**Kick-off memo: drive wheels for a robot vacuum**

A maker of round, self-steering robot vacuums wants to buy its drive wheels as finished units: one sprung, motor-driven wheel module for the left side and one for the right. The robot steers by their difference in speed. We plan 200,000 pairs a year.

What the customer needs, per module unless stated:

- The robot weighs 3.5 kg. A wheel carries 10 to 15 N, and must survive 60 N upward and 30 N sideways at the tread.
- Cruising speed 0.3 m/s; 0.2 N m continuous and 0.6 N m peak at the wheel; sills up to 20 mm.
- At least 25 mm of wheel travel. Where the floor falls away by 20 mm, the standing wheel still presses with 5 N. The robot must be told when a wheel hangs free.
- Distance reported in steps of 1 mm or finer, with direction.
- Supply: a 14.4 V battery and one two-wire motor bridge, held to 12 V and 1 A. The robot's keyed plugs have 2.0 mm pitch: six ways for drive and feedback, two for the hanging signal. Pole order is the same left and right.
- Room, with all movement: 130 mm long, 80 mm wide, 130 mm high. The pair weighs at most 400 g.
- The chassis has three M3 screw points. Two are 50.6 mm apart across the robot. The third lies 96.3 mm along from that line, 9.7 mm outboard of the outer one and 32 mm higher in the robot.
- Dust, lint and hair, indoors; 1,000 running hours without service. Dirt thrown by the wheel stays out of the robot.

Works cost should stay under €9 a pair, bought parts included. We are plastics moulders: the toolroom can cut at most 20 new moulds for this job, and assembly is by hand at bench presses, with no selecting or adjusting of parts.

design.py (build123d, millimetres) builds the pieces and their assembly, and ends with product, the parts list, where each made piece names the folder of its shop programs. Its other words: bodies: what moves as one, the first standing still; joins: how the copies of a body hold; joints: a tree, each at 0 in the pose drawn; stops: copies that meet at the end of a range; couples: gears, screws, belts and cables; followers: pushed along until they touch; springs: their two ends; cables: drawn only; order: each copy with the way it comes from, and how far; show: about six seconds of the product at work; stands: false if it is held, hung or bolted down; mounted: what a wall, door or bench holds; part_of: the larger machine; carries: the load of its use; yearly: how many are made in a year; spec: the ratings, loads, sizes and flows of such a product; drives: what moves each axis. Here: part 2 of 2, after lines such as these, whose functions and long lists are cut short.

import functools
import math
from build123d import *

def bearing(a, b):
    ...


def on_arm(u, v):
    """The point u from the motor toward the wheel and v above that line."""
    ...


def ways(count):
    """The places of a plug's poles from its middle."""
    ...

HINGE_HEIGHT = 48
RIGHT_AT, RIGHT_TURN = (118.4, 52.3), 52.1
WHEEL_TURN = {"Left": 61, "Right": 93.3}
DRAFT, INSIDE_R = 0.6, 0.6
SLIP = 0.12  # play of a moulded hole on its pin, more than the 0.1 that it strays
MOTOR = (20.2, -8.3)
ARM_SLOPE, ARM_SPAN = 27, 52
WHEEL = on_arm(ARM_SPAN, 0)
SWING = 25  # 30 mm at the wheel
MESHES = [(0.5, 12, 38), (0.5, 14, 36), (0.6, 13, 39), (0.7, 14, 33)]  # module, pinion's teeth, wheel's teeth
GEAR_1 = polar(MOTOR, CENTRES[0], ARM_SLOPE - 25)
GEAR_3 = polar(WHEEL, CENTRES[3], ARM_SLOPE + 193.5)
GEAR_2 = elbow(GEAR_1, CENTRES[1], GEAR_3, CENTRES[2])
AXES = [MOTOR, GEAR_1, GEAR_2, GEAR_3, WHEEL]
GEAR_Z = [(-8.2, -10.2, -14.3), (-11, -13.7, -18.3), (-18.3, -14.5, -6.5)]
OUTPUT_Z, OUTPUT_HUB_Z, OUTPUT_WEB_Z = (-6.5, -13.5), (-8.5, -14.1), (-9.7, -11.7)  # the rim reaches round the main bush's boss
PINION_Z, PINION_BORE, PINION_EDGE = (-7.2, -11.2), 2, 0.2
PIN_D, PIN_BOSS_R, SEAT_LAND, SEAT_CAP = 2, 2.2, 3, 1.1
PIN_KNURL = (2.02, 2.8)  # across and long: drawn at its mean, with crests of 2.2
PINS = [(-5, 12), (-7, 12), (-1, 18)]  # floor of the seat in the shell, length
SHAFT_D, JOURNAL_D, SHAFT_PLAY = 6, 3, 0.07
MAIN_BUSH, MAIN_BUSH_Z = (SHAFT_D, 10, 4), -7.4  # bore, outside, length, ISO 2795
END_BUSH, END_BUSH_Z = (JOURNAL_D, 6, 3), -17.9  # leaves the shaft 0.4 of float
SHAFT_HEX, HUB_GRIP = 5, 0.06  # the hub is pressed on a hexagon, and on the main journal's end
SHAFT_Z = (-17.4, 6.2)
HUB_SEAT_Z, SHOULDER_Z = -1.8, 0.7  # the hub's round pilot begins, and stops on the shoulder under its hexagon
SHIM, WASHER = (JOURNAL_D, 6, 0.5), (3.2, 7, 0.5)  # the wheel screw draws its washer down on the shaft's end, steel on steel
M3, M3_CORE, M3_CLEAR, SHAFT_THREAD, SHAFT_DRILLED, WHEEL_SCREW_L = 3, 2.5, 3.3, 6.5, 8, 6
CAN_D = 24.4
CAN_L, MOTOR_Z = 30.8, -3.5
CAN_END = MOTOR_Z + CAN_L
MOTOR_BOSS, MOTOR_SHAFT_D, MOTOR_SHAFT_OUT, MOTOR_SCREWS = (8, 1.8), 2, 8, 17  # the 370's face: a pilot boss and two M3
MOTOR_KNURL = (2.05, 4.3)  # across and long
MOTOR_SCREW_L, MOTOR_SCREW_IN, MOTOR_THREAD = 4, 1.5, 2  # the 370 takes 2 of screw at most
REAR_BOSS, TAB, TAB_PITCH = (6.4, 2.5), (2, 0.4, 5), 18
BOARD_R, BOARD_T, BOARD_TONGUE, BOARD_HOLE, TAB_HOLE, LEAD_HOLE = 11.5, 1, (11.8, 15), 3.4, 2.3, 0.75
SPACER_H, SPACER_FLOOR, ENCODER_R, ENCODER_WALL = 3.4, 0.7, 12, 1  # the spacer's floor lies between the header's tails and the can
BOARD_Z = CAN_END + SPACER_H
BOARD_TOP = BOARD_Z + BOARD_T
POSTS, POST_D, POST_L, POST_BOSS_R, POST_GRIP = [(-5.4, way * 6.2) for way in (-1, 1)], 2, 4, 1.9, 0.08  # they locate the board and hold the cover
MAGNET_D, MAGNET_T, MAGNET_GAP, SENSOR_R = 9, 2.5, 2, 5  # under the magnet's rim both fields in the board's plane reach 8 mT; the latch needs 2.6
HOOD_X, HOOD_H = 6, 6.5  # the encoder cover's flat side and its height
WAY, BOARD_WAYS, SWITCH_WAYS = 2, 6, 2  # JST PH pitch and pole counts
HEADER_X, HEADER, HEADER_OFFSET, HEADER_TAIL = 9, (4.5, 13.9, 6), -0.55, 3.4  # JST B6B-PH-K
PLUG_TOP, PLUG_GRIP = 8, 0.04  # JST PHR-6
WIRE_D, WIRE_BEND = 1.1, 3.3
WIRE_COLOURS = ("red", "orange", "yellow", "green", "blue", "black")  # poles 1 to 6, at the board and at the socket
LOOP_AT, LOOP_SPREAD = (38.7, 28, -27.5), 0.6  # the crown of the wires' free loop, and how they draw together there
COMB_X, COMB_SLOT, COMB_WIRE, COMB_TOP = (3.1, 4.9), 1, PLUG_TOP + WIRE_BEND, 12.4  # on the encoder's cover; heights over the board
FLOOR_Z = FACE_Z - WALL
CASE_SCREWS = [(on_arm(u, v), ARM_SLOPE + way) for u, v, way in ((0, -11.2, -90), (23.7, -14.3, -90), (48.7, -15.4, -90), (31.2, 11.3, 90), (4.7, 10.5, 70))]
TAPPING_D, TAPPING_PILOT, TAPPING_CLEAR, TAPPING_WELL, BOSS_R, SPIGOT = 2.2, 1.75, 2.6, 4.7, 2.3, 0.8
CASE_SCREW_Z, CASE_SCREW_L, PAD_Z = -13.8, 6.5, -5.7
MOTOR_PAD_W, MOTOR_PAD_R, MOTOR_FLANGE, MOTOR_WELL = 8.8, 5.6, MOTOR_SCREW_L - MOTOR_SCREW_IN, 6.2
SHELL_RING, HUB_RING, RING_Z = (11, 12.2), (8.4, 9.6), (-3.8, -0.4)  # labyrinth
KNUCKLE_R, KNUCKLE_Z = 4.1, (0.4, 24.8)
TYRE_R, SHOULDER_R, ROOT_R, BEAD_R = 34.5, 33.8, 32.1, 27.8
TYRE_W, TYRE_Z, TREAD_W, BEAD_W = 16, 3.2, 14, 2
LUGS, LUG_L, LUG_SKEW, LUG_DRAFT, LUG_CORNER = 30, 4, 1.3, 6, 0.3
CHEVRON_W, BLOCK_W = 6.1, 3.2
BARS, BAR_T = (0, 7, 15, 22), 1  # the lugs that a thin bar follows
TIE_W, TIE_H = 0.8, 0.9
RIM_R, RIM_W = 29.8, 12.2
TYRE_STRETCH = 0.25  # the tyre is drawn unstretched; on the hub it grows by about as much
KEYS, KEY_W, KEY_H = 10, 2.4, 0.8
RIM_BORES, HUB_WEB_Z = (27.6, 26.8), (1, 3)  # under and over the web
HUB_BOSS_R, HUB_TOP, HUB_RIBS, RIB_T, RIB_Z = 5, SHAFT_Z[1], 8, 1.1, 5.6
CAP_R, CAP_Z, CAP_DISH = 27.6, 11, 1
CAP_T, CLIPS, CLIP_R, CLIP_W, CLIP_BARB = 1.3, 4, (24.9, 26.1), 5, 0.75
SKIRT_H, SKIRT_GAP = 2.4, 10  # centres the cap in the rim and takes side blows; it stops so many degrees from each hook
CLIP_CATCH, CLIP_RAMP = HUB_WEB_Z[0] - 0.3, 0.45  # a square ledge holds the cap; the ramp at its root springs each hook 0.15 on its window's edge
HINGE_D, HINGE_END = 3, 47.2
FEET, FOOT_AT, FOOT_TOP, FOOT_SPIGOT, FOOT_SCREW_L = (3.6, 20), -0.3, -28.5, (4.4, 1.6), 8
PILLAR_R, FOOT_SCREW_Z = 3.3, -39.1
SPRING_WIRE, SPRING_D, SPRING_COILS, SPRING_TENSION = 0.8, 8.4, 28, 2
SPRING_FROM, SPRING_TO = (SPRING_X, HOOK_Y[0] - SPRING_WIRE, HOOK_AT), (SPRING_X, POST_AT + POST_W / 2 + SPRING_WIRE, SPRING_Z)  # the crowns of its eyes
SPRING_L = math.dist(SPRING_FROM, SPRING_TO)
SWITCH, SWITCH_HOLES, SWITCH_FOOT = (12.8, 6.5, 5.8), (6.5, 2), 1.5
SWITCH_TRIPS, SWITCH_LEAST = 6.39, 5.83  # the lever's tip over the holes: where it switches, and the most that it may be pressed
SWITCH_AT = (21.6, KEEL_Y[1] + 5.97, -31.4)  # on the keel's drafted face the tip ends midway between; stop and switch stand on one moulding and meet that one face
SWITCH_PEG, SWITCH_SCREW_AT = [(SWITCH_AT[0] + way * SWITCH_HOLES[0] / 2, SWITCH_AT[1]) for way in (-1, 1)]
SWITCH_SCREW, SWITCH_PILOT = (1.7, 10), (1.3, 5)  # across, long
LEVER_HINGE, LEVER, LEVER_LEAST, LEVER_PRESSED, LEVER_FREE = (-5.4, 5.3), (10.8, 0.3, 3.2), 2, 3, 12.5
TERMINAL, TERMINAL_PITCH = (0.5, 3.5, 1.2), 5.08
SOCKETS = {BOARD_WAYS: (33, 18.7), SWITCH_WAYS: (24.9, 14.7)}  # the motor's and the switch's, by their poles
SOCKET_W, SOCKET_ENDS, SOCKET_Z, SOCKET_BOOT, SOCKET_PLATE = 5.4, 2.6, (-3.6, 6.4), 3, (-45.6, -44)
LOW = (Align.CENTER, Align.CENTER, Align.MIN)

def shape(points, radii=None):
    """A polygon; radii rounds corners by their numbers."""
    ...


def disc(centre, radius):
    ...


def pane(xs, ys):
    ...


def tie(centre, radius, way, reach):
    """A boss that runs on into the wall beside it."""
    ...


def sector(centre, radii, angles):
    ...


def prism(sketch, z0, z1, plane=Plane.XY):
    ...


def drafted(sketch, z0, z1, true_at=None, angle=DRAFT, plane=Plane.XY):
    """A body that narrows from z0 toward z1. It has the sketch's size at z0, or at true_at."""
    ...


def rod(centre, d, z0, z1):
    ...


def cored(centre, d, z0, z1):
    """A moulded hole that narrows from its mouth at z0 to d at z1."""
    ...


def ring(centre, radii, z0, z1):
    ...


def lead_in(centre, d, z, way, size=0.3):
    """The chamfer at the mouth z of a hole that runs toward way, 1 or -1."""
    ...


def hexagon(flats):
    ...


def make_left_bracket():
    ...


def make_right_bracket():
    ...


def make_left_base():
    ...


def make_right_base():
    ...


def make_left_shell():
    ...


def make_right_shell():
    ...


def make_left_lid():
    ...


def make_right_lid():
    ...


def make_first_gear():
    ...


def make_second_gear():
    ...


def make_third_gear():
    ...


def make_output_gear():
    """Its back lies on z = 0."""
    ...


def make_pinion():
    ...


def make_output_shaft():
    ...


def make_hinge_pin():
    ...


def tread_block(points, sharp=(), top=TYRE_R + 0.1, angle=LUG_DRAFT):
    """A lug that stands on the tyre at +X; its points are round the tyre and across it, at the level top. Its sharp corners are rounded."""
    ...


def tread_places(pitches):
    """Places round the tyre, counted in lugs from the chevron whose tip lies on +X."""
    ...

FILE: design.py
def both_sides(half):
    """A section from the points (radius, z) of one of its halves."""
    return Plane.XZ * shape([*half, *[(r, -z) for r, z in half[::-1]]])


@functools.cache
def make_tyre():
    half, c, inner, outer = TYRE_W / 2, CHEVRON_W / 2, TREAD_W / 2 - BLOCK_W, TREAD_W / 2
    front, back, slant, bar = (LUG_L + LUG_SKEW) / 2, -(LUG_L + LUG_SKEW) / 2, LUG_SKEW, BAR_T / 2
    chevron = [(front, 0), (front - slant, c), (back, c), (back + slant, 0), (back, -c), (front - slant, -c)]
    blocks = [[(front - 2 * slant, s * inner), (front - slant, s * outer), (back, s * outer), (back - slant, s * inner)] for s in (1, -1)]
    bars = [[(0.1 - bar, 0.7 - c), (0.1 + bar, 0.7 - c), (0.1 + bar, c - 0.7), (0.1 - bar, c - 0.7)]]
    bars += [[(-1.5 * slant - bar, s * inner), (-1.5 * slant + bar, s * inner), (bar - slant / 2, s * outer), (-bar - slant / 2, s * outer)] for s in (1, -1)]
    bore, lip = RIM_R - TYRE_STRETCH, RIM_W / 2
    with BuildPart() as tyre:
        revolve(both_sides([(ROOT_R, half - 0.4), (BEAD_R + BEAD_W, half), (BEAD_R, half), (BEAD_R, lip), (bore, lip)]), Axis.Z)
        with tread_places(range(LUGS)):
            add([tread_block(chevron, (2, 4)), *[tread_block(points, (1, 3)) for points in blocks]])
        with tread_places(k + 0.5 for k in range(LUGS)):
            add(tread_block([(-2.6, -TIE_W / 2), (3.6, -TIE_W / 2), (3.6, TIE_W / 2), (-2.6, TIE_W / 2)], top=ROOT_R + TIE_H))
        with tread_places(k + 0.5 for k in BARS):
            add([tread_block(points, angle=1) for points in bars])
        revolve(both_sides([(TYRE_R, inner - 0.3), (SHOULDER_R, half), (TYRE_R + 2, half)]), Axis.Z, mode=Mode.SUBTRACT)  # crown
        with PolarLocations(bore, KEYS):  # ribs that key it to the hub
            Box(2 * KEY_H - 0.4, KEY_W - 0.2, RIM_W)
    return tyre.part


def hub_socket():
    """A round pilot, and beyond its shoulder the hexagon that drives; both grip, so neither has draft."""
    pilot = SHAFT_D - SHAFT_PLAY - HUB_GRIP
    return rod((0, 0), pilot, HUB_SEAT_Z, SHOULDER_Z).fuse(prism(hexagon(SHAFT_HEX - HUB_GRIP), SHOULDER_Z, HUB_TOP), lead_in((0, 0), pilot, HUB_SEAT_Z, 1))


def make_hub():
    low, high = TYRE_Z - RIM_W / 2, TYRE_Z + RIM_W / 2
    with BuildPart() as hub:
        with BuildSketch(mode=Mode.PRIVATE) as rim:
            Circle(RIM_R)
            with PolarLocations(RIM_R, KEYS):
                Rectangle(2 * KEY_H, KEY_W, mode=Mode.SUBTRACT)
        add(drafted(rim.sketch, low, high))
        add(cored((0, 0), 2 * RIM_BORES[0], low, HUB_WEB_Z[0]), mode=Mode.SUBTRACT)
        add(cored((0, 0), 2 * RIM_BORES[1], high, HUB_WEB_Z[1]), mode=Mode.SUBTRACT)
        add([drafted(disc((0, 0), HUB_BOSS_R), *zs) for zs in ((HUB_WEB_Z[1], HUB_TOP), (HUB_WEB_Z[0], HUB_SEAT_Z))])
        with PolarLocations(0, HUB_RIBS, 180 / HUB_RIBS):
            add(drafted(pane((HUB_BOSS_R - 1, RIM_BORES[1] + 1), (-RIB_T / 2, RIB_T / 2)), HUB_WEB_Z[1], RIB_Z, true_at=RIB_Z))
        add(ring((0, 0), HUB_RING, HUB_WEB_Z[0], RING_Z[0]))
        add(hub_socket(), mode=Mode.SUBTRACT)
        window = pane((CLIP_R[0] - 1.2, CLIP_R[1]), (-CLIP_W / 2, CLIP_W / 2))  # the hooks' draft gives them 0.07 a side
        with PolarLocations(0, CLIPS):
            add(drafted(window, *HUB_WEB_Z[::-1], true_at=HUB_WEB_Z[0]), mode=Mode.SUBTRACT)
    return hub.part


def make_hub_cap():
    foot, catch = TYRE_Z + RIM_W / 2, CLIP_CATCH
    with BuildPart() as cap:
        with BuildSketch(Plane.XZ):
            with BuildLine():
                dish = TangentArc((0, CAP_Z - CAP_DISH), (CAP_R - 0.3, CAP_Z), tangent=(1, 0))
                under = TangentArc((0, CAP_Z - CAP_DISH - CAP_T), (CLIP_R[0] - 0.8, CAP_Z - CAP_T - 0.2), tangent=(1, 0))
                Polyline(dish @ 1, (CAP_R, CAP_Z - 0.3), (CAP_R, foot), (CLIP_R[0] - 0.5, foot), under @ 1)
                Line(dish @ 0, under @ 0)
            make_face()
        revolve(axis=Axis.Z)
        # snap hooks, freed with a blade from the gearbox's side
        inner, outer = CLIP_R
        barb = [(outer - 0.3, catch - 2.3), (outer + CLIP_BARB, catch - 0.4), (outer + CLIP_BARB, catch), (outer + CLIP_RAMP, catch), (outer, catch + CLIP_RAMP)]
        side = [(inner - 0.1, foot), (inner + 0.1, catch - 2.3), *barb, (outer, foot)]
        hook = prism(shape(side), -CLIP_W, CLIP_W, Plane.XZ) & drafted(pane((inner - 1, CAP_R + 1), (-CLIP_W / 2, CLIP_W / 2)), foot, catch - 3)
        skirt = drafted(sector((0, 0), (RIM_BORES[1] - CAP_T, RIM_BORES[1]), (SKIRT_GAP, 360 / CLIPS - SKIRT_GAP)), foot, foot - SKIRT_H)
        with PolarLocations(0, CLIPS):
            add([hook, skirt])
    return cap.part


def make_spring():
    with BuildPart() as spring:
        Cylinder(SPRING_D / 2, SPRING_L, align=LOW)
        Cylinder(SPRING_D / 2 - SPRING_WIRE, SPRING_L, align=LOW, mode=Mode.SUBTRACT)
    return spring.part


# ---- Encoder


def board_outline(margin=0.0):
    return disc((0, 0), BOARD_R + margin) + pane((0, BOARD_TONGUE[0] + margin), (-BOARD_TONGUE[1] / 2 - margin, BOARD_TONGUE[1] / 2 + margin))


def make_encoder_board():
    with BuildPart() as board:
        with BuildSketch():
            add(board_outline())
            Circle(BOARD_HOLE / 2, mode=Mode.SUBTRACT)
            with GridLocations(0, TAB_PITCH, 1, 2):
                Circle(TAB_HOLE / 2, mode=Mode.SUBTRACT)
            with Locations(*POSTS):
                Circle((POST_D + SLIP) / 2, mode=Mode.SUBTRACT)
            with Locations(*[(HEADER_X, y) for y in ways(BOARD_WAYS)]):
                Circle(LEAD_HOLE / 2, mode=Mode.SUBTRACT)
        extrude(amount=BOARD_T)
    return board.part


def make_encoder_spacer():
    """A tray between can and board, centred on the motor's rear boss. Its rim and a rib carry the board on both sides of the header's pins."""
    margin, bore = ENCODER_R - BOARD_R, REAR_BOSS[0] + SLIP
    with BuildPart() as spacer:
        add(drafted(board_outline(margin), 0, SPACER_H))
        add(drafted(board_outline(margin - ENCODER_WALL), SPACER_H, SPACER_FLOOR), mode=Mode.SUBTRACT)
        add(drafted(pane((HOOD_X, HOOD_X + ENCODER_WALL), (-9.6, 9.6)), SPACER_FLOOR, SPACER_H))
        add(drafted(disc((0, 0), bore / 2 + ENCODER_WALL), SPACER_FLOOR, REAR_BOSS[1]))
        add([rod((0, 0), bore, 0, REAR_BOSS[1]), lead_in((0, 0), bore, 0, 1)], mode=Mode.SUBTRACT)
        with GridLocations(0, TAB_PITCH, 1, 2):
            Box(TAB[0] + 0.3, TAB[1] + 0.7, SPACER_FLOOR, align=LOW, mode=Mode.SUBTRACT)
        for at in POSTS:
            add(drafted(disc(at, POST_BOSS_R - 0.4), SPACER_FLOOR, SPACER_H))
            add(rod(at, POST_D, SPACER_H, SPACER_H + BOARD_T + POST_L))
        chamfer(spacer.edges().group_by(Axis.Z)[-1], 0.3)
    return spacer.part


def hood_room():
    """The room of magnet and parts under the encoder's cover, and the hexagonal holes that grip the posts."""
    inside = (disc((0, 0), ENCODER_R - ENCODER_WALL) & pane((-ENCODER_R, HOOD_X - 0.9), (-ENCODER_R, ENCODER_R))) - [tie(at, POST_BOSS_R, bearing((0, 0), at), 4) for at in POSTS]
    holes = [prism(Pos(*at) * hexagon(POST_D - POST_GRIP), 0, HOOD_H - ENCODER_WALL).fuse(lead_in(at, POST_D, 0, 1)) for at in POSTS]
    return [drafted(inside, 0, HOOD_H - ENCODER_WALL), *holes]


def make_encoder_cover():
    """It stands on the board, shuts the magnet in, and pinches the six wires in a comb, so that they bend behind it and not at their crimps."""
    slots = ways(BOARD_WAYS)
    slot = shape([(-COMB_SLOT / 2, COMB_WIRE - WIRE_D / 2), (COMB_SLOT / 2, COMB_WIRE - WIRE_D / 2), (COMB_SLOT / 2, COMB_TOP - 0.4), (COMB_SLOT / 2 + 0.25, COMB_TOP), (-COMB_SLOT / 2 - 0.25, COMB_TOP), (-COMB_SLOT / 2, COMB_TOP - 0.4)])
    with BuildPart() as cover:
        add(drafted(disc((0, 0), ENCODER_R) & pane((-ENCODER_R - 1, HOOD_X), (-ENCODER_R - 1, ENCODER_R + 1)), 0, HOOD_H))
        fillet(cover.edges().group_by(Axis.Z)[-1], INSIDE_R)
        add(hood_room(), mode=Mode.SUBTRACT)
        add(drafted(pane(COMB_X, (slots[0] - WAY, slots[-1] + WAY)), HOOD_H, COMB_TOP))
        with Locations(*[(0, y) for y in slots]):
            add(prism(slot, *COMB_X, Plane.YZ), mode=Mode.SUBTRACT)
    return cover.part


# ---- Bought parts


def make_motor():
    """Its face lies on z = 0 and its shaft points to -z."""
    with BuildPart() as motor:
        Cylinder(CAN_D / 2, CAN_L, align=LOW)
        fillet(motor.edges().filter_by(GeomType.CIRCLE), 0.8)
        add([rod((0, 0), MOTOR_BOSS[0], 0, -MOTOR_BOSS[1]), rod((0, 0), REAR_BOSS[0], CAN_L, CAN_L + REAR_BOSS[1])])
        with Locations((0, 0, CAN_L)), GridLocations(0, TAB_PITCH, 1, 2):
            Box(*TAB, align=LOW)
        add(rod((0, 0), MOTOR_SHAFT_D + 0.04, -5, CAN_L + 5), mode=Mode.SUBTRACT)
        add([rod((way * MOTOR_SCREWS / 2, 0), M3, 0, MOTOR_THREAD) for way in (-1, 1)], mode=Mode.SUBTRACT)
    return motor.part


def make_motor_shaft():
    with BuildPart() as shaft:
        add(rod((0, 0), MOTOR_SHAFT_D, -MOTOR_SHAFT_OUT, BOARD_TOP - MOTOR_Z + MAGNET_GAP + MAGNET_T + 0.3))
        add(rod((0, 0), MOTOR_KNURL[0], -MOTOR_SHAFT_OUT, MOTOR_KNURL[1] - MOTOR_SHAFT_OUT))
        ends = shaft.edges().filter_by(GeomType.CIRCLE).sort_by(Axis.Z)
        chamfer([ends[0], ends[-1]], 0.2)
    return shaft.part


def make_sleeve(bore, outside, length, edge=0.0):
    with BuildPart() as sleeve:
        Cylinder(outside / 2, length, align=LOW)
        Cylinder(bore / 2, length, align=LOW, mode=Mode.SUBTRACT)
        if edge:
            chamfer(sleeve.edges().filter_by(GeomType.CIRCLE), edge)
    return sleeve.part


def make_gear_pin(length):
    with BuildPart() as pin:
        Cylinder(PIN_D / 2, length, align=LOW)
        Cylinder(PIN_KNURL[0] / 2, PIN_KNURL[1], align=LOW)
        ends = pin.edges().filter_by(GeomType.CIRCLE).sort_by(Axis.Z)
        chamfer([ends[0], ends[-1]], 0.2)
    return pin.part


def make_screw(d, length, head_d, head_h, point):
    """A pan head screw with a cross recess."""
    with BuildPart() as screw:
        with BuildSketch(Plane.XZ):
            add(shape([(0, -length), (point[0] / 2, -length), (d / 2, point[1] - length), (d / 2, 0), (head_d / 2, 0), (head_d / 2, head_h), (0, head_h)], {5: 0.45 * head_h}))
        revolve(axis=Axis.Z)
        with Locations((0, 0, head_h)), PolarLocations(0, 2, angular_range=180):
            Box(0.5 * head_d, 0.12 * head_d, 1.1 * head_h, mode=Mode.SUBTRACT)
    return screw.part


def make_button_screw(length):
    """A button head screw with a hexagon socket."""
    with BuildPart() as screw:
        with BuildSketch(Plane.XZ):
            with BuildLine():
                Polyline((1.15, 1.65), (0, 1.65), (0, -length), (1.15, -length), (M3 / 2, 0.35 - length), (M3 / 2, 0), (2.85, 0), (2.85, 0.25))
                RadiusArc((1.15, 1.65), (2.85, 0.25), 3)
            make_face()
        revolve(axis=Axis.Z)
        add(prism(hexagon(1.95), 0.6, 1.65), mode=Mode.SUBTRACT)
    return screw.part


def make_header():
    with BuildPart() as header:
        with Locations((HEADER_OFFSET, 0)):
            Box(*HEADER, align=LOW)
        with Locations((HEADER_OFFSET, 0, 1.6)):
            Box(HEADER[0] - 1, HEADER[1] - 1, HEADER[2], align=LOW, mode=Mode.SUBTRACT)
        with Locations((-HEADER[0] / 2, 0, 2.5)):
            Box(2, 3, HEADER[2], align=LOW, mode=Mode.SUBTRACT)  # keyway
        with Locations(*[(0, y, -HEADER_TAIL) for y in ways(BOARD_WAYS)]):
            Box(0.5, 0.5, HEADER_TAIL, align=LOW)
    return header.part


def make_plug():
    with BuildPart() as plug:
        with Locations((HEADER_OFFSET, 0, 1.6)):
            Box(HEADER[0] - 1 + PLUG_GRIP, HEADER[1] - 1, PLUG_TOP - 1.6, align=LOW)
        with Locations((HEADER_OFFSET, 0, PLUG_TOP - 1)):
            Box(HEADER[0] - 1, HEADER[1], 1, align=LOW)
        with Locations((-HEADER[0] / 2, 0, 2.7)):
            Box(1, 2.8, PLUG_TOP - 2.7, align=LOW)  # key
    return plug.part


def make_socket(poles):
    """Its flange lies on z = 0, its keyed mouth points to -z, and a moulded boot holds its wires; pole 1 lies at -y."""
    w, length, (mouth, top), plate = SOCKET_W, poles * WAY + SOCKET_ENDS, SOCKET_Z, SOCKET_PLATE[1] - SOCKET_PLATE[0]
    with BuildPart() as socket:
        with Locations((0, 0, mouth)):
            Box(w, length, top - mouth, align=LOW)
        Box(w + 2, length + 2, 1, align=LOW)
        add(drafted(pane((0.6 - w / 2, w / 2 - 0.6), (0.6 - length / 2, length / 2 - 0.6)), top, top + SOCKET_BOOT, angle=12))
        for way in (-1, 1):
            barb = [(way * (length / 2 - 0.2), mouth), (way * (length / 2 + 0.55), -plate - 0.3), (way * (length / 2 + 0.55), -plate), (way * (length / 2 - 0.2), -plate)]
            add(prism(shape(barb), -1.5, 1.5, Plane.YZ))
        with Locations((0, 0, mouth)):
            Box(w - 1.6, length - 1.6, 6, align=LOW, mode=Mode.SUBTRACT)
            with Locations((w / 2 - 0.8, 0)):
                Box(0.8, 3, 6, align=LOW, mode=Mode.SUBTRACT)  # keyway
        with Locations(*[(0, y, mouth + 2) for y in ways(poles)]):
            Box(0.5, 0.5, 4, align=LOW)
    return socket.part


def make_switch():
    """Its origin lies between its holes; the lever is at +y."""
    top = SWITCH[1] - SWITCH_FOOT
    with BuildPart() as case:
        with Locations((0, top - SWITCH[1] / 2)):
            Box(*SWITCH)
        chamfer(case.edges().filter_by(Axis.Z), 0.4)
        with GridLocations(SWITCH_HOLES[0], 0, 2, 1):
            Cylinder(SWITCH_HOLES[1] / 2, SWITCH[2], mode=Mode.SUBTRACT)
        with Locations((-1.5, top - 1.4)):
            Box(2.5, 2.8, 1.7, mode=Mode.SUBTRACT)  # the plunger's guide
        with Locations(LEVER_HINGE):
            Cylinder(0.65, LEVER[2] + 0.2, mode=Mode.SUBTRACT)
    return case.part


def make_switch_lever():
    with BuildPart() as lever:
        with Locations(Location((*LEVER_HINGE, 0), (0, 0, LEVER_PRESSED))):
            Cylinder(0.6, LEVER[2])
            Box(*LEVER, align=(Align.MIN, Align.CENTER, Align.CENTER))
            with Locations(Location((3.9, 0, 0), (90, 0, 0))):
                Cylinder(0.8, 2.1, align=LOW)  # plunger
    return lever.part


def make_switch_terminals():
    with BuildPart() as terminals:
        with Locations((0, -SWITCH_FOOT - TERMINAL[1] / 2)), GridLocations(TERMINAL_PITCH, 0, 3, 1):
            Box(*TERMINAL)
    return terminals.part


# ---- Places

SIDES = ("Left", "Right")
HAND = {"Left": 1, "Right": -1}
MODULE = {"Left": Pos(0, 0, HINGE_HEIGHT), "Right": Pos(*RIGHT_AT, HINGE_HEIGHT) * Rot(0, 0, RIGHT_TURN)}


def in_module(side, x=0, y=0, z=0):
    return MODULE[side] * Pos(HAND[side] * x, y, z)


def on_axis(side, at=(0, 0), z=0, turn=0, way=1):
    """A place in the side frame; the piece's z points across the module toward way."""
    return MODULE[side] * Plane.YZ.location * Pos(*at, HAND[side] * z) * Rot(0, 0, turn) * Rot(0 if way == HAND[side] else 180, 0, 0)


def in_side_frame(side):
    return MODULE[side] * Plane.YZ.location


def gear_turns(side):
    """How each shaft is turned, from the motor to the wheel, so that all teeth mesh."""
    turns = [WHEEL_TURN[side]]
    for k in (3, 2, 1, 0):
        (_, pinion, wheel), way = MESHES[k], bearing(AXES[k + 1], AXES[k])
        turns.insert(0, way + 180 + 180 / pinion + (way - turns[0]) * wheel / pinion)
    return turns


def on_motor(side, z, x=0):
    return on_axis(side, on_arm(-x, 0), z, ARM_SLOPE + 180)


def on_socket(side, poles):
    """The right module's motor socket is turned round with its board, and its switch socket isn't, so leads with one pin-out serve both hands."""
    return in_module(side, *SOCKETS[poles], SOCKET_PLATE[1]) * Rot(0, 0, 180 if side == "Right" and poles == BOARD_WAYS else 0)


def on_switch(side):
    return in_module(side, *SWITCH_AT) * Rot(0, 0, 180) * Rot(0, 0 if side == "Left" else 180, 0)

def on_spring(side):
    return in_module(side, *SPRING_FROM) * Rot(bearing(SPRING_FROM[1:], SPRING_TO[1:]) - 90, 0, 0)


if __name__ == "__main__":
    turns = {side: gear_turns(side) for side in SIDES}
    tyre, hub, cap, shaft, spring, hinge_pin = make_tyre(), make_hub(), make_hub_cap(), make_output_shaft(), make_spring(), make_hinge_pin()
    pinion, first, second, third, output = make_pinion(), make_first_gear(), make_second_gear(), make_third_gear(), make_output_gear()
    motor, motor_shaft, board, spacer, cover = make_motor(), make_motor_shaft(), make_encoder_board(), make_encoder_spacer(), make_encoder_cover()
    header, plug, socket, switch_socket = make_header(), make_plug(), make_socket(BOARD_WAYS), make_socket(SWITCH_WAYS)
    switch, lever, terminals = make_switch(), make_switch_lever(), make_switch_terminals()
    magnet, shim, washer = make_sleeve(MOTOR_SHAFT_D + 0.04, MAGNET_D, MAGNET_T), make_sleeve(*SHIM), make_sleeve(*WASHER)
    main_bush, end_bush = make_sleeve(*MAIN_BUSH, 0.3), make_sleeve(*END_BUSH, 0.2)
    short_pin, long_pin = make_gear_pin(PINS[0][1]), make_gear_pin(PINS[2][1])
    case_screw, base_screw = [make_screw(TAPPING_D, length, 4.2, 1.8, (0.4, 1.8)) for length in (CASE_SCREW_L, FOOT_SCREW_L)]
    switch_screw = make_screw(*SWITCH_SCREW, 3.2, 1.4, (0.3, 1.4))
    motor_screw, wheel_screw = make_button_screw(MOTOR_SCREW_L), make_button_screw(WHEEL_SCREW_L)
    assembly = Compound(children=[
        MODULE["Left"] * make_left_bracket(),  # Left bracket-1
        MODULE["Right"] * make_right_bracket(),  # Right bracket-1
        MODULE["Left"] * make_left_base(),  # Left base-1
        MODULE["Right"] * make_right_base(),  # Right base-1
        in_side_frame("Left") * make_left_shell(),  # Left arm shell-1
        in_side_frame("Right") * make_right_shell(),  # Right arm shell-1
        in_side_frame("Left") * make_left_lid(),  # Left gearbox lid-1
        in_side_frame("Right") * make_right_lid(),  # Right gearbox lid-1
        *[on_axis(s, z=HINGE_END, way=-1) * hinge_pin for s in SIDES],  # Hinge pin
        *[on_axis(s, WHEEL, TYRE_Z, WHEEL_TURN[s], HAND[s]) * tyre for s in SIDES],  # Tyre
        *[on_axis(s, WHEEL, 0, WHEEL_TURN[s]) * hub for s in SIDES],  # Hub
        *[on_axis(s, WHEEL, 0, WHEEL_TURN[s]) * cap for s in SIDES],  # Hub cap
        *[on_axis(s, WHEEL, 0, WHEEL_TURN[s]) * shaft for s in SIDES],  # Output shaft
        *[on_axis(s, WHEEL, HUB_TOP) * washer for s in SIDES],  # Wheel washer
        *[on_axis(s, WHEEL, HUB_TOP + WASHER[2]) * wheel_screw for s in SIDES],  # Wheel screw
        *[on_axis(s, WHEEL, OUTPUT_Z[0], WHEEL_TURN[s], -1) * output for s in SIDES],  # Output gear
        *[on_axis(s, GEAR_3, GEAR_Z[2][0], turns[s][3]) * third for s in SIDES],  # Third gear
        *[on_axis(s, GEAR_2, GEAR_Z[1][0], turns[s][2], -1) * second for s in SIDES],  # Second gear
        *[on_axis(s, GEAR_1, GEAR_Z[0][0], turns[s][1], -1) * first for s in SIDES],  # First gear
        *[on_axis(s, MOTOR, PINION_Z[1], turns[s][0]) * pinion for s in SIDES],  # Pinion
        *[on_axis(s, at, z, way=-1) * short_pin for s in SIDES for at, (z, _) in zip((GEAR_1, GEAR_2), PINS)],  # Short gear pin
        *[on_axis(s, GEAR_3, PINS[2][0], way=-1) * long_pin for s in SIDES],  # Long gear pin
        *[on_axis(s, WHEEL, MAIN_BUSH_Z) * main_bush for s in SIDES],  # Main bush
        *[on_axis(s, WHEEL, END_BUSH_Z) * end_bush for s in SIDES],  # End bush
        *[on_axis(s, WHEEL, OUTPUT_HUB_Z[1], way=-1) * shim for s in SIDES],  # Shim
        *[on_axis(s, at, CASE_SCREW_Z, way=-1) * case_screw for s in SIDES for at, _ in CASE_SCREWS],  # Case screw
        *[on_motor(s, MOTOR_Z) * motor for s in SIDES],  # Motor
        *[on_motor(s, MOTOR_Z) * motor_shaft for s in SIDES],  # Motor shaft
        *[on_axis(s, on_arm(way * MOTOR_SCREWS / 2, 0), MOTOR_Z - MOTOR_FLANGE, way=-1) * motor_screw for s in SIDES for way in (-1, 1)],  # Motor screw
        *[on_motor(s, CAN_END) * spacer for s in SIDES],  # Encoder spacer
        *[on_motor(s, BOARD_Z) * board for s in SIDES],  # Encoder board
        *[on_motor(s, BOARD_TOP + MAGNET_GAP) * magnet for s in SIDES],  # Encoder magnet
        *[on_motor(s, BOARD_TOP) * cover for s in SIDES],  # Encoder cover
        *[on_motor(s, BOARD_TOP, HEADER_X) * header for s in SIDES],  # Encoder header
        *[on_motor(s, BOARD_TOP, HEADER_X) * plug for s in SIDES],  # Harness plug
        *[on_socket(s, BOARD_WAYS) * socket for s in SIDES],  # Harness socket
        *[on_socket(s, SWITCH_WAYS) * switch_socket for s in SIDES],  # Switch socket
        *[on_switch(s) * switch for s in SIDES],  # Drop switch
        *[on_switch(s) * lever for s in SIDES],  # Drop switch lever
        *[on_switch(s) * terminals for s in SIDES],  # Drop switch terminals
        *[in_module(s, *SWITCH_SCREW_AT, SWITCH_AT[2] + SWITCH[2] / 2) * switch_screw for s in SIDES],  # Switch screw
        *[in_module(s, x, FOOT_AT, FOOT_SCREW_Z) * Rot(180, 0, 0) * base_screw for s in SIDES for x in FEET],  # Base screw
        *[on_spring(s) * spring for s in SIDES],  # Suspension spring
    ])


# ---- The product


def spot(side, x, y, z):
    return [round(v, 3) for v in in_module(side, x, y, z).position]


def heading(side, x, y, z):
    return [round(a - b, 3) for a, b in zip(spot(side, x, y, z), spot(side, 0, 0, 0))]


def copies(side, *names, each=1):
    """The copies of these pieces that belong to one module."""
    return [f"{name}-{SIDES.index(side) * each + k + 1}" for name in names for k in range(each)]


def copy(side, name):
    return f"{side} {name}-1" if name.islower() else copies(side, name)[0]


def bodies(side):
    arm = [copy(side, "arm shell"), copy(side, "gearbox lid"), *copies(side, "Long gear pin", "Main bush", "End bush", "Motor", "Encoder spacer", "Encoder board", "Encoder cover", "Encoder header", "Harness plug")]
    return {
        f"{side} arm": [*arm, *copies(side, "Short gear pin", "Motor screw", each=2), *copies(side, "Case screw", each=len(CASE_SCREWS))],
        f"{side} wheel": copies(side, "Tyre", "Hub", "Hub cap", "Output shaft", "Wheel washer", "Wheel screw", "Output gear", "Shim"),
        f"{side} third gear": copies(side, "Third gear"),
        f"{side} second gear": copies(side, "Second gear"),
        f"{side} first gear": copies(side, "First gear"),
        f"{side} rotor": copies(side, "Motor shaft", "Pinion", "Encoder magnet"),
        f"{side} switch lever": copies(side, "Drop switch lever"),
    }


def joins(side):
    # the bushes are crushed into ribs and shut in as well: one by the shaft's collar, the other by the shim
    pairs = [
        ("Hinge pin", "bracket", "press"), ("Tyre", "Hub", "press"), ("Hub cap", "Hub", "snap"), ("Pinion", "Motor shaft", "press"),
        ("Encoder magnet", "Motor shaft", "glue"), ("Long gear pin", "arm shell", "press"), ("Main bush", "arm shell", "press"),
        ("End bush", "gearbox lid", "press"), ("Encoder board", "Motor", "solder"), ("Encoder header", "Encoder board", "solder"),
        ("Harness plug", "Encoder header", "press"), ("Harness socket", "base", "snap"), ("Switch socket", "base", "snap"),
        ("Encoder cover", "Encoder spacer", "press"), ("Output gear", "Output shaft", "press"), ("Hub", "Output shaft", "press"), ("Wheel screw", "Output shaft", "glue"),
    ]
    twice = [("Short gear pin", "arm shell", "press"), ("Motor screw", "Motor", "glue")]
    return [[copy(side, a), copy(side, b), how] for a, b, how in pairs] + [[one, copy(side, b), how] for a, b, how in twice for one in copies(side, a, each=2)]


TRAIN = [("rotor", "Pinion"), ("first gear", "First gear"), ("second gear", "Second gear"), ("third gear", "Third gear"), ("wheel", "Output gear")]


def joints(side):
    axis, lever = heading(side, HAND[side], 0, 0), on_switch(side) * Pos(*LEVER_HINGE)
    hinge = lambda name, on, moves, at: {"name": f"{side} {name}", "type": "hinge", "on": on, "moves": f"{side} {moves}", "at": at, "axis": axis}
    return [
        hinge("suspension", "frame", "arm", spot(side, sum(KNUCKLE_Z) / 2, 0, 0)) | {"range": [-SWING, 0], "lifted": True},
        *[hinge(name, f"{side} arm", name, spot(side, FLOOR_Z, *at)) for (name, _), at in zip(TRAIN, AXES)],
        hinge("switch lever", "frame", "switch lever", list(lever.position)) | {"axis": [0, 0, -HAND[side]], "range": [LEVER_PRESSED - LEVER_FREE, LEVER_PRESSED - LEVER_LEAST]},
    ]


def couples(side):
    stages = zip(TRAIN, TRAIN[1:], MESHES)
    return [{"follows": f"{side} {fast}", "drive": f"{side} {slow}", "ratio": -wheel / pinion, "between": copies(side, a, b)} for (fast, a), (slow, b), (_, pinion, wheel) in stages][::-1]


def wires(side):
    """Six wires run from the encoder's plug through its cover's comb, and in a free loop to their socket; two are soldered to the drop switch."""
    arm, board, boot = f"{side} arm", on_motor(side, BOARD_TOP), SOCKET_Z[1] + SOCKET_BOOT
    on = lambda body, place, point, way: [body, [round(v, 3) for v in (place * Pos(*point)).position], [round(v, 3) for v in (place * Pos(*way)).position - place.position]]
    free = lambda point, way: ["frame", spot(side, *point), heading(side, *way)]
    pole = lambda poles, y: on("frame", on_socket(side, poles), (0, y, boot), (0, 0, -1))
    wire = lambda colour, *through: {"d": WIRE_D, "finish": f"{colour} plastic", "through": list(through)}
    loop = [
        wire(colour, on(arm, board, (HEADER_X + HEADER_OFFSET, -y, PLUG_TOP), (0, 0, 1)), on(arm, board, (COMB_X[1], -y, COMB_WIRE), (-1, 0, 0)), on(arm, board, (COMB_X[0], -y, COMB_WIRE), (-1, 0, 0)),
             free((LOOP_AT[0], LOOP_AT[1] + LOOP_SPREAD * HAND[side] * y, LOOP_AT[2]), (-0.1, -0.2, -1)), pole(BOARD_WAYS, y))
        for y, colour in zip(ways(BOARD_WAYS), WIRE_COLOURS)
    ]
    x, y, z = SWITCH_AT[0], SWITCH_AT[1] + SWITCH_FOOT + TERMINAL[1] - 0.7, SWITCH_AT[2] + TERMINAL[2] / 2
    return [
        *loop,
        wire("brown", free((x, y, z), (0, 0, 1)), free((x + 8.6, y - 6.5, z + 3.4), (0.2, -1, -0.2)), pole(SWITCH_WAYS, -WAY / 2)),
        wire("black", free((x + TERMINAL_PITCH, y, z), (0, 0, 1)), free((x + 7.4, y - 7.5, z + 3.4), (0, -1, -0.2)), pole(SWITCH_WAYS, WAY / 2)),
    ]


def order(side):
    # the motor's lead comes with its plug and socket, is laid in the comb on the bench, and travels with the arm; the switch comes with its own lead and socket
    # the spring's eyes are hooked on one after the other, not slid in from the side
    inboard, outboard, above, below = heading(side, 1, 0, 0), heading(side, -1, 0, 0), [0, 0, 1], [0, 0, -1]
    put = lambda names, way, travel=40: {"put": names, "from": way, "travel": travel}
    one = lambda *names: [copy(side, name) for name in names]
    group = lambda name, *steps: {"group": f"{side} {name}", "steps": list(steps)}
    return [
        group("encoder", {"put": one("Encoder board")}, put(one("Encoder header"), inboard)),
        group(
            "motor",
            {"put": one("Motor", "Motor shaft")},
            put(one("Pinion"), outboard),
            put(one("Encoder spacer"), inboard),
            put([f"@{side} encoder"], inboard),
            *[put(one(name), inboard) for name in ("Encoder magnet", "Encoder cover", "Harness plug")],
        ),
        group("lid", {"put": one("gearbox lid")}, put(one("End bush"), inboard)),
        group("output", {"put": one("Output shaft")}, put(one("Output gear"), outboard)),
        group("wheel", {"put": one("Hub")}, put(one("Tyre"), inboard)),
        group("wheel screw", {"put": one("Wheel screw")}, put(one("Wheel washer"), outboard)),  # the washer comes captive on its screw
        group(
            "arm",
            {"put": one("arm shell")},
            put([*one("Main bush", "Long gear pin"), *copies(side, "Short gear pin", each=2)], outboard),
            put([f"@{side} motor"], inboard, 55),
            put(copies(side, "Motor screw", each=2), outboard),
            put([f"@{side} output"], outboard),
            *[put(one(name), outboard) for name in ("Shim", "First gear", "Second gear", "Third gear")],
            # 0.8 g of plastic-safe PAO grease, NLGI 2, is metered on the three pins and the four meshes before the lid closes them in
            put([f"@{side} lid"], outboard),
            put(copies(side, "Case screw", each=len(CASE_SCREWS)), outboard),
            put([f"@{side} wheel"], inboard, 55),
            put([f"@{side} wheel screw"], inboard, 50),
            put(one("Hub cap"), inboard, 50),
        ),
        group("base", {"put": one("base")}, put(one("Drop switch", "Drop switch lever", "Drop switch terminals"), above), put(one("Switch screw", "Switch socket"), above)),
        group(
            "module",
            {"put": one("bracket")},
            {"put": [f"@{side} arm"], "path": [heading(side, 0, 3, 0), [0, 0, -18], heading(side, 0, 60, 0)]},
            put(one("Hinge pin"), inboard, 65),
            put([f"@{side} base"], below),
            put(copies(side, "Base screw", each=len(FEET)), below),
            {"put": one("Harness socket"), "path": [[0, 0, 9], heading(side, 0, 30, 0)]},  # through the cover's open side
            put(one("Suspension spring"), outboard),
        ),
        put([f"@{side} module"], above, 110),
    ]


def made(folder, material, finish, **more):
    return {"folder": folder, "material": material, "finish": finish, **more}


def bought(name, material, finish, grams, **more):
    return {"bought": name, "material": material, "finish": finish, "grams": grams, **more}


# 5 mN m running and 15 at the host's limit of 1 A, times 57.6 and 0.72 for the four meshes; 82 rpm is 0.3 m/s
# a host of 3.5 kg asks 0.14 N m of each wheel to speed up on carpet, and 0.47 to climb a sill of 20 mm
RATED_TORQUE, PEAK_TORQUE = 0.2, 0.6
PROOF_LOAD, SIDE_LOAD = 60, 30  # N on a wheel, which carries 10 to 15 in service
BLACK, IVORY = "#1d1d20 plastic", "#e6e0c8 plastic"
NYLON = "PA6-GF30"  # bears the grease, the spring's steady pull and a hand's force
MOTOR_NAME = "small brushed DC motor 370, 12 V, 7000 rpm, 1.5 A and 24 mN m stalled, shaft at both ends, knurled in front, with built-in self-holding thermal cut-out"
SWITCH_NAME = f"subminiature microswitch with lever, 13 x 6, 3 A, switching at {SWITCH_TRIPS} mm, pressed to {SWITCH_LEAST} at most"

product = {
    "name": "Robot vacuum drive wheel modules, left and right",
    "yearly": 200000,
    "part_of": "robot vacuum cleaner",
    "pieces": {
        **{f"{side} {name}": made(f"{side} {name}".lower().replace(" ", "_"), NYLON, BLACK) for name in ("bracket", "base", "arm shell", "gearbox lid") for side in SIDES},
        "Hinge pin": made("hinge_pin", "stainless steel 304", "stainless steel"),
        "Tyre": made("tyre", "TPE", "#4a4b49 rubber"),
        "Hub": made("hub", NYLON, BLACK),
        "Hub cap": made("hub_cap", "ABS", BLACK),
        "Output shaft": made("output_shaft", "bolt steel 23MnB4", "steel", threads=[{"male": False, "d": M3, "pitch": 0.5, "from": [0, 0, SHAFT_Z[1]], "to": [0, 0, SHAFT_Z[1] - SHAFT_THREAD]}]),
        # acetal and nylon take turns, so that no mesh runs like on like; the last one's roots bear 34 MPa at the peak torque and 57 stalled
        "First gear": made("first_gear", "acetal (POM)", "white plastic"),
        "Second gear": made("second_gear", "PA6", IVORY),
        "Third gear": made("third_gear", "acetal (POM)", "white plastic"),
        "Output gear": made("output_gear", NYLON, IVORY),
        "Pinion": made("pinion", "brass C360", "brass"),
        "Encoder board": made("encoder_board", "FR4", "green"),
        "Encoder spacer": made("encoder_spacer", "PA6", BLACK),
        "Encoder cover": made("encoder_cover", "PA6", BLACK),
        "Suspension spring": made("suspension_spring", "stainless steel 304", "stainless steel"),
        "Motor": bought(MOTOR_NAME, "steel", "zinc steel", 54, threads=[{"male": False, "d": M3, "pitch": 0.5, "from": [x, 0, 0], "to": [x, 0, MOTOR_THREAD]} for x in (-MOTOR_SCREWS / 2, MOTOR_SCREWS / 2)]),
        "Motor shaft": bought(MOTOR_NAME, "steel", "steel", 1.2),
        "Encoder magnet": bought("ring magnet 9 x 2 x 2.5, bonded ferrite, 8 poles on its face", "ferrite", "dark grey plastic", 0.6),
        "Encoder header": bought("JST B6B-PH-K header, 6 ways, 2 A", "PA6", "white plastic", 0.35),
        "Harness plug": bought("JST PHR-6 crimp plug, 6 ways, 2 A", "PA6", "white plastic", 0.4),
        "Harness socket": bought("snap-in panel socket with moulded strain relief, keyed, 6 ways at 2.0 mm, 3 A", "PA6", "white plastic", 1),
        "Switch socket": bought("snap-in panel socket with moulded strain relief, keyed, 2 ways at 2.0 mm, 3 A", "PA6", "black plastic", 0.4),
        "Drop switch": bought(SWITCH_NAME, "pbt", "black plastic", 0.45),
        "Drop switch lever": bought(SWITCH_NAME, "stainless steel 301", "stainless steel", 0.1),
        "Drop switch terminals": bought(SWITCH_NAME, "brass", "silver-plated", 0.07),
        "Short gear pin": bought("knurled pin 2 x 12, hardened and ground, straight knurl at one end", "hardened steel, 60 HRC", "ground steel", 0.29),
        "Long gear pin": bought("knurled pin 2 x 18, hardened and ground, straight knurl at one end", "hardened steel, 60 HRC", "ground steel", 0.44),
        "Main bush": bought("sintered bronze bush 6 x 10 x 4", "sintered bronze SINT-A50, oil-soaked", "bronze", 1.33),
        "End bush": bought("sintered bronze bush 3 x 6 x 3", "sintered bronze SINT-A50, oil-soaked", "bronze", 0.42),
        "Shim": bought("shim ring 3 x 6 x 0.5, steel, DIN 988", "steel strip, cold rolled", "steel", 0.08),
        "Case screw": {"bought": f"TAPPING {TAPPING_D}x{CASE_SCREW_L}"},
        "Base screw": {"bought": f"TAPPING {TAPPING_D}x{FOOT_SCREW_L}"},
        "Switch screw": {"bought": f"TAPPING {SWITCH_SCREW[0]}x{SWITCH_SCREW[1]}"},
        "Motor screw": {"bought": f"ISO7380 M3x{MOTOR_SCREW_L}"},
        "Wheel washer": {"bought": "ISO7089 M3"},
        "Wheel screw": {"bought": f"ISO7380 M3x{WHEEL_SCREW_L}"},
    },
    "bodies": {"frame": [copy(side, "bracket") for side in SIDES], **bodies("Left"), **bodies("Right")},
    "joins": [join for side in SIDES for join in joins(side)],
    "joints": [joint for side in SIDES for joint in joints(side)],
    "couples": [couple for side in SIDES for couple in couples(side)],
    "stops": [{"joint": f"{side} suspension", "at": at, "between": [copy(side, "arm shell"), copy(side, "base")]} for side in SIDES for at in (0, -SWING)],
    "followers": [{"joint": f"{side} switch lever", "between": [copy(side, "Drop switch lever"), copy(side, "arm shell")], "toward": -1} for side in SIDES],
    "springs": [{"copy": copy(side, "Suspension spring"), "from": [f"{side} arm", spot(side, *SPRING_FROM)], "to": ["frame", spot(side, *SPRING_TO)]} for side in SIDES],
    "drives": [{"joint": f"{side} wheel", "by": copies(side, "Motor", "Motor shaft"), "rated": RATED_TORQUE, "peak": PEAK_TORQUE, "speed": 490, "brake": False} for side in SIDES],
    # Rails and signals, on 26 AWG wire (2 A), with the same poles in the left and the right module:
    #   motor: the host's H-bridge on its 14.4 V pack, chopped to 12 V, 0.35 A running, 1.5 A stalled; poles 1 (red) and 6 (black) of the 6-way socket, over the board to the motor's tabs
    #   Hall latch: the same pack, 7 mA, through a diode against wrong polarity; poles 2 (orange, plus) and 5 (blue, ground)
    #   channels A and B: poles 3 (yellow) and 4 (green), open drain, to the host's counter inputs and 3.3 V pull-ups
    #   drop switch: NO (brown) on pole 1 and COM (black) on pole 2 of the 2-way socket, to an input of the host, which cuts both bridges when it closes. There is no brake: the bridge shorts the motor
    #   the pack's fuse and protection, and the cut-out for a blocked wheel, are the host's; the motor's own thermal cut-out acts if they fail
    "cables": [wire for side in SIDES for wire in wires(side)],
    "order": [step for side in SIDES for step in order(side)],
    "show": [
        {"move": {"Left wheel": 360, "Right wheel": 360}, "seconds": 1.2, "steady": True},
        {"move": {"Left suspension": -22, "Right suspension": -22, "Left wheel": 720, "Right wheel": 720}, "seconds": 1.2},
        {"move": {"Left suspension": -SWING, "Right suspension": -8, "Left wheel": 1080, "Right wheel": 1080}, "seconds": 1.2, "steady": True},
        {"move": {"Left suspension": -22, "Right suspension": -22, "Left wheel": 1440, "Right wheel": 720}, "seconds": 1.2, "steady": True},
        {"move": {"Left suspension": 0, "Right suspension": 0}, "seconds": 1.2},
    ],
    "carries": [{"on": [copy(side, "Tyre")], "newtons": PROOF_LOAD} for side in SIDES],
    "stands": False,
    "mounted": [copy(side, "bracket") for side in SIDES],  # the host's chassis also holds each base, by the screw at the rail's end, 32 mm below the ears
    "spec": {
        "grams": 360,
        "volts": 14.4,
        "loads": [
            *[{"joint": f"{side} wheel", "newton_metres": PEAK_TORQUE} for side in SIDES],
            *[{"on": copy(side, "Tyre"), "newtons": SIDE_LOAD, "way": heading(side, 1, 0, 0)} for side in SIDES],
        ],
    },
}
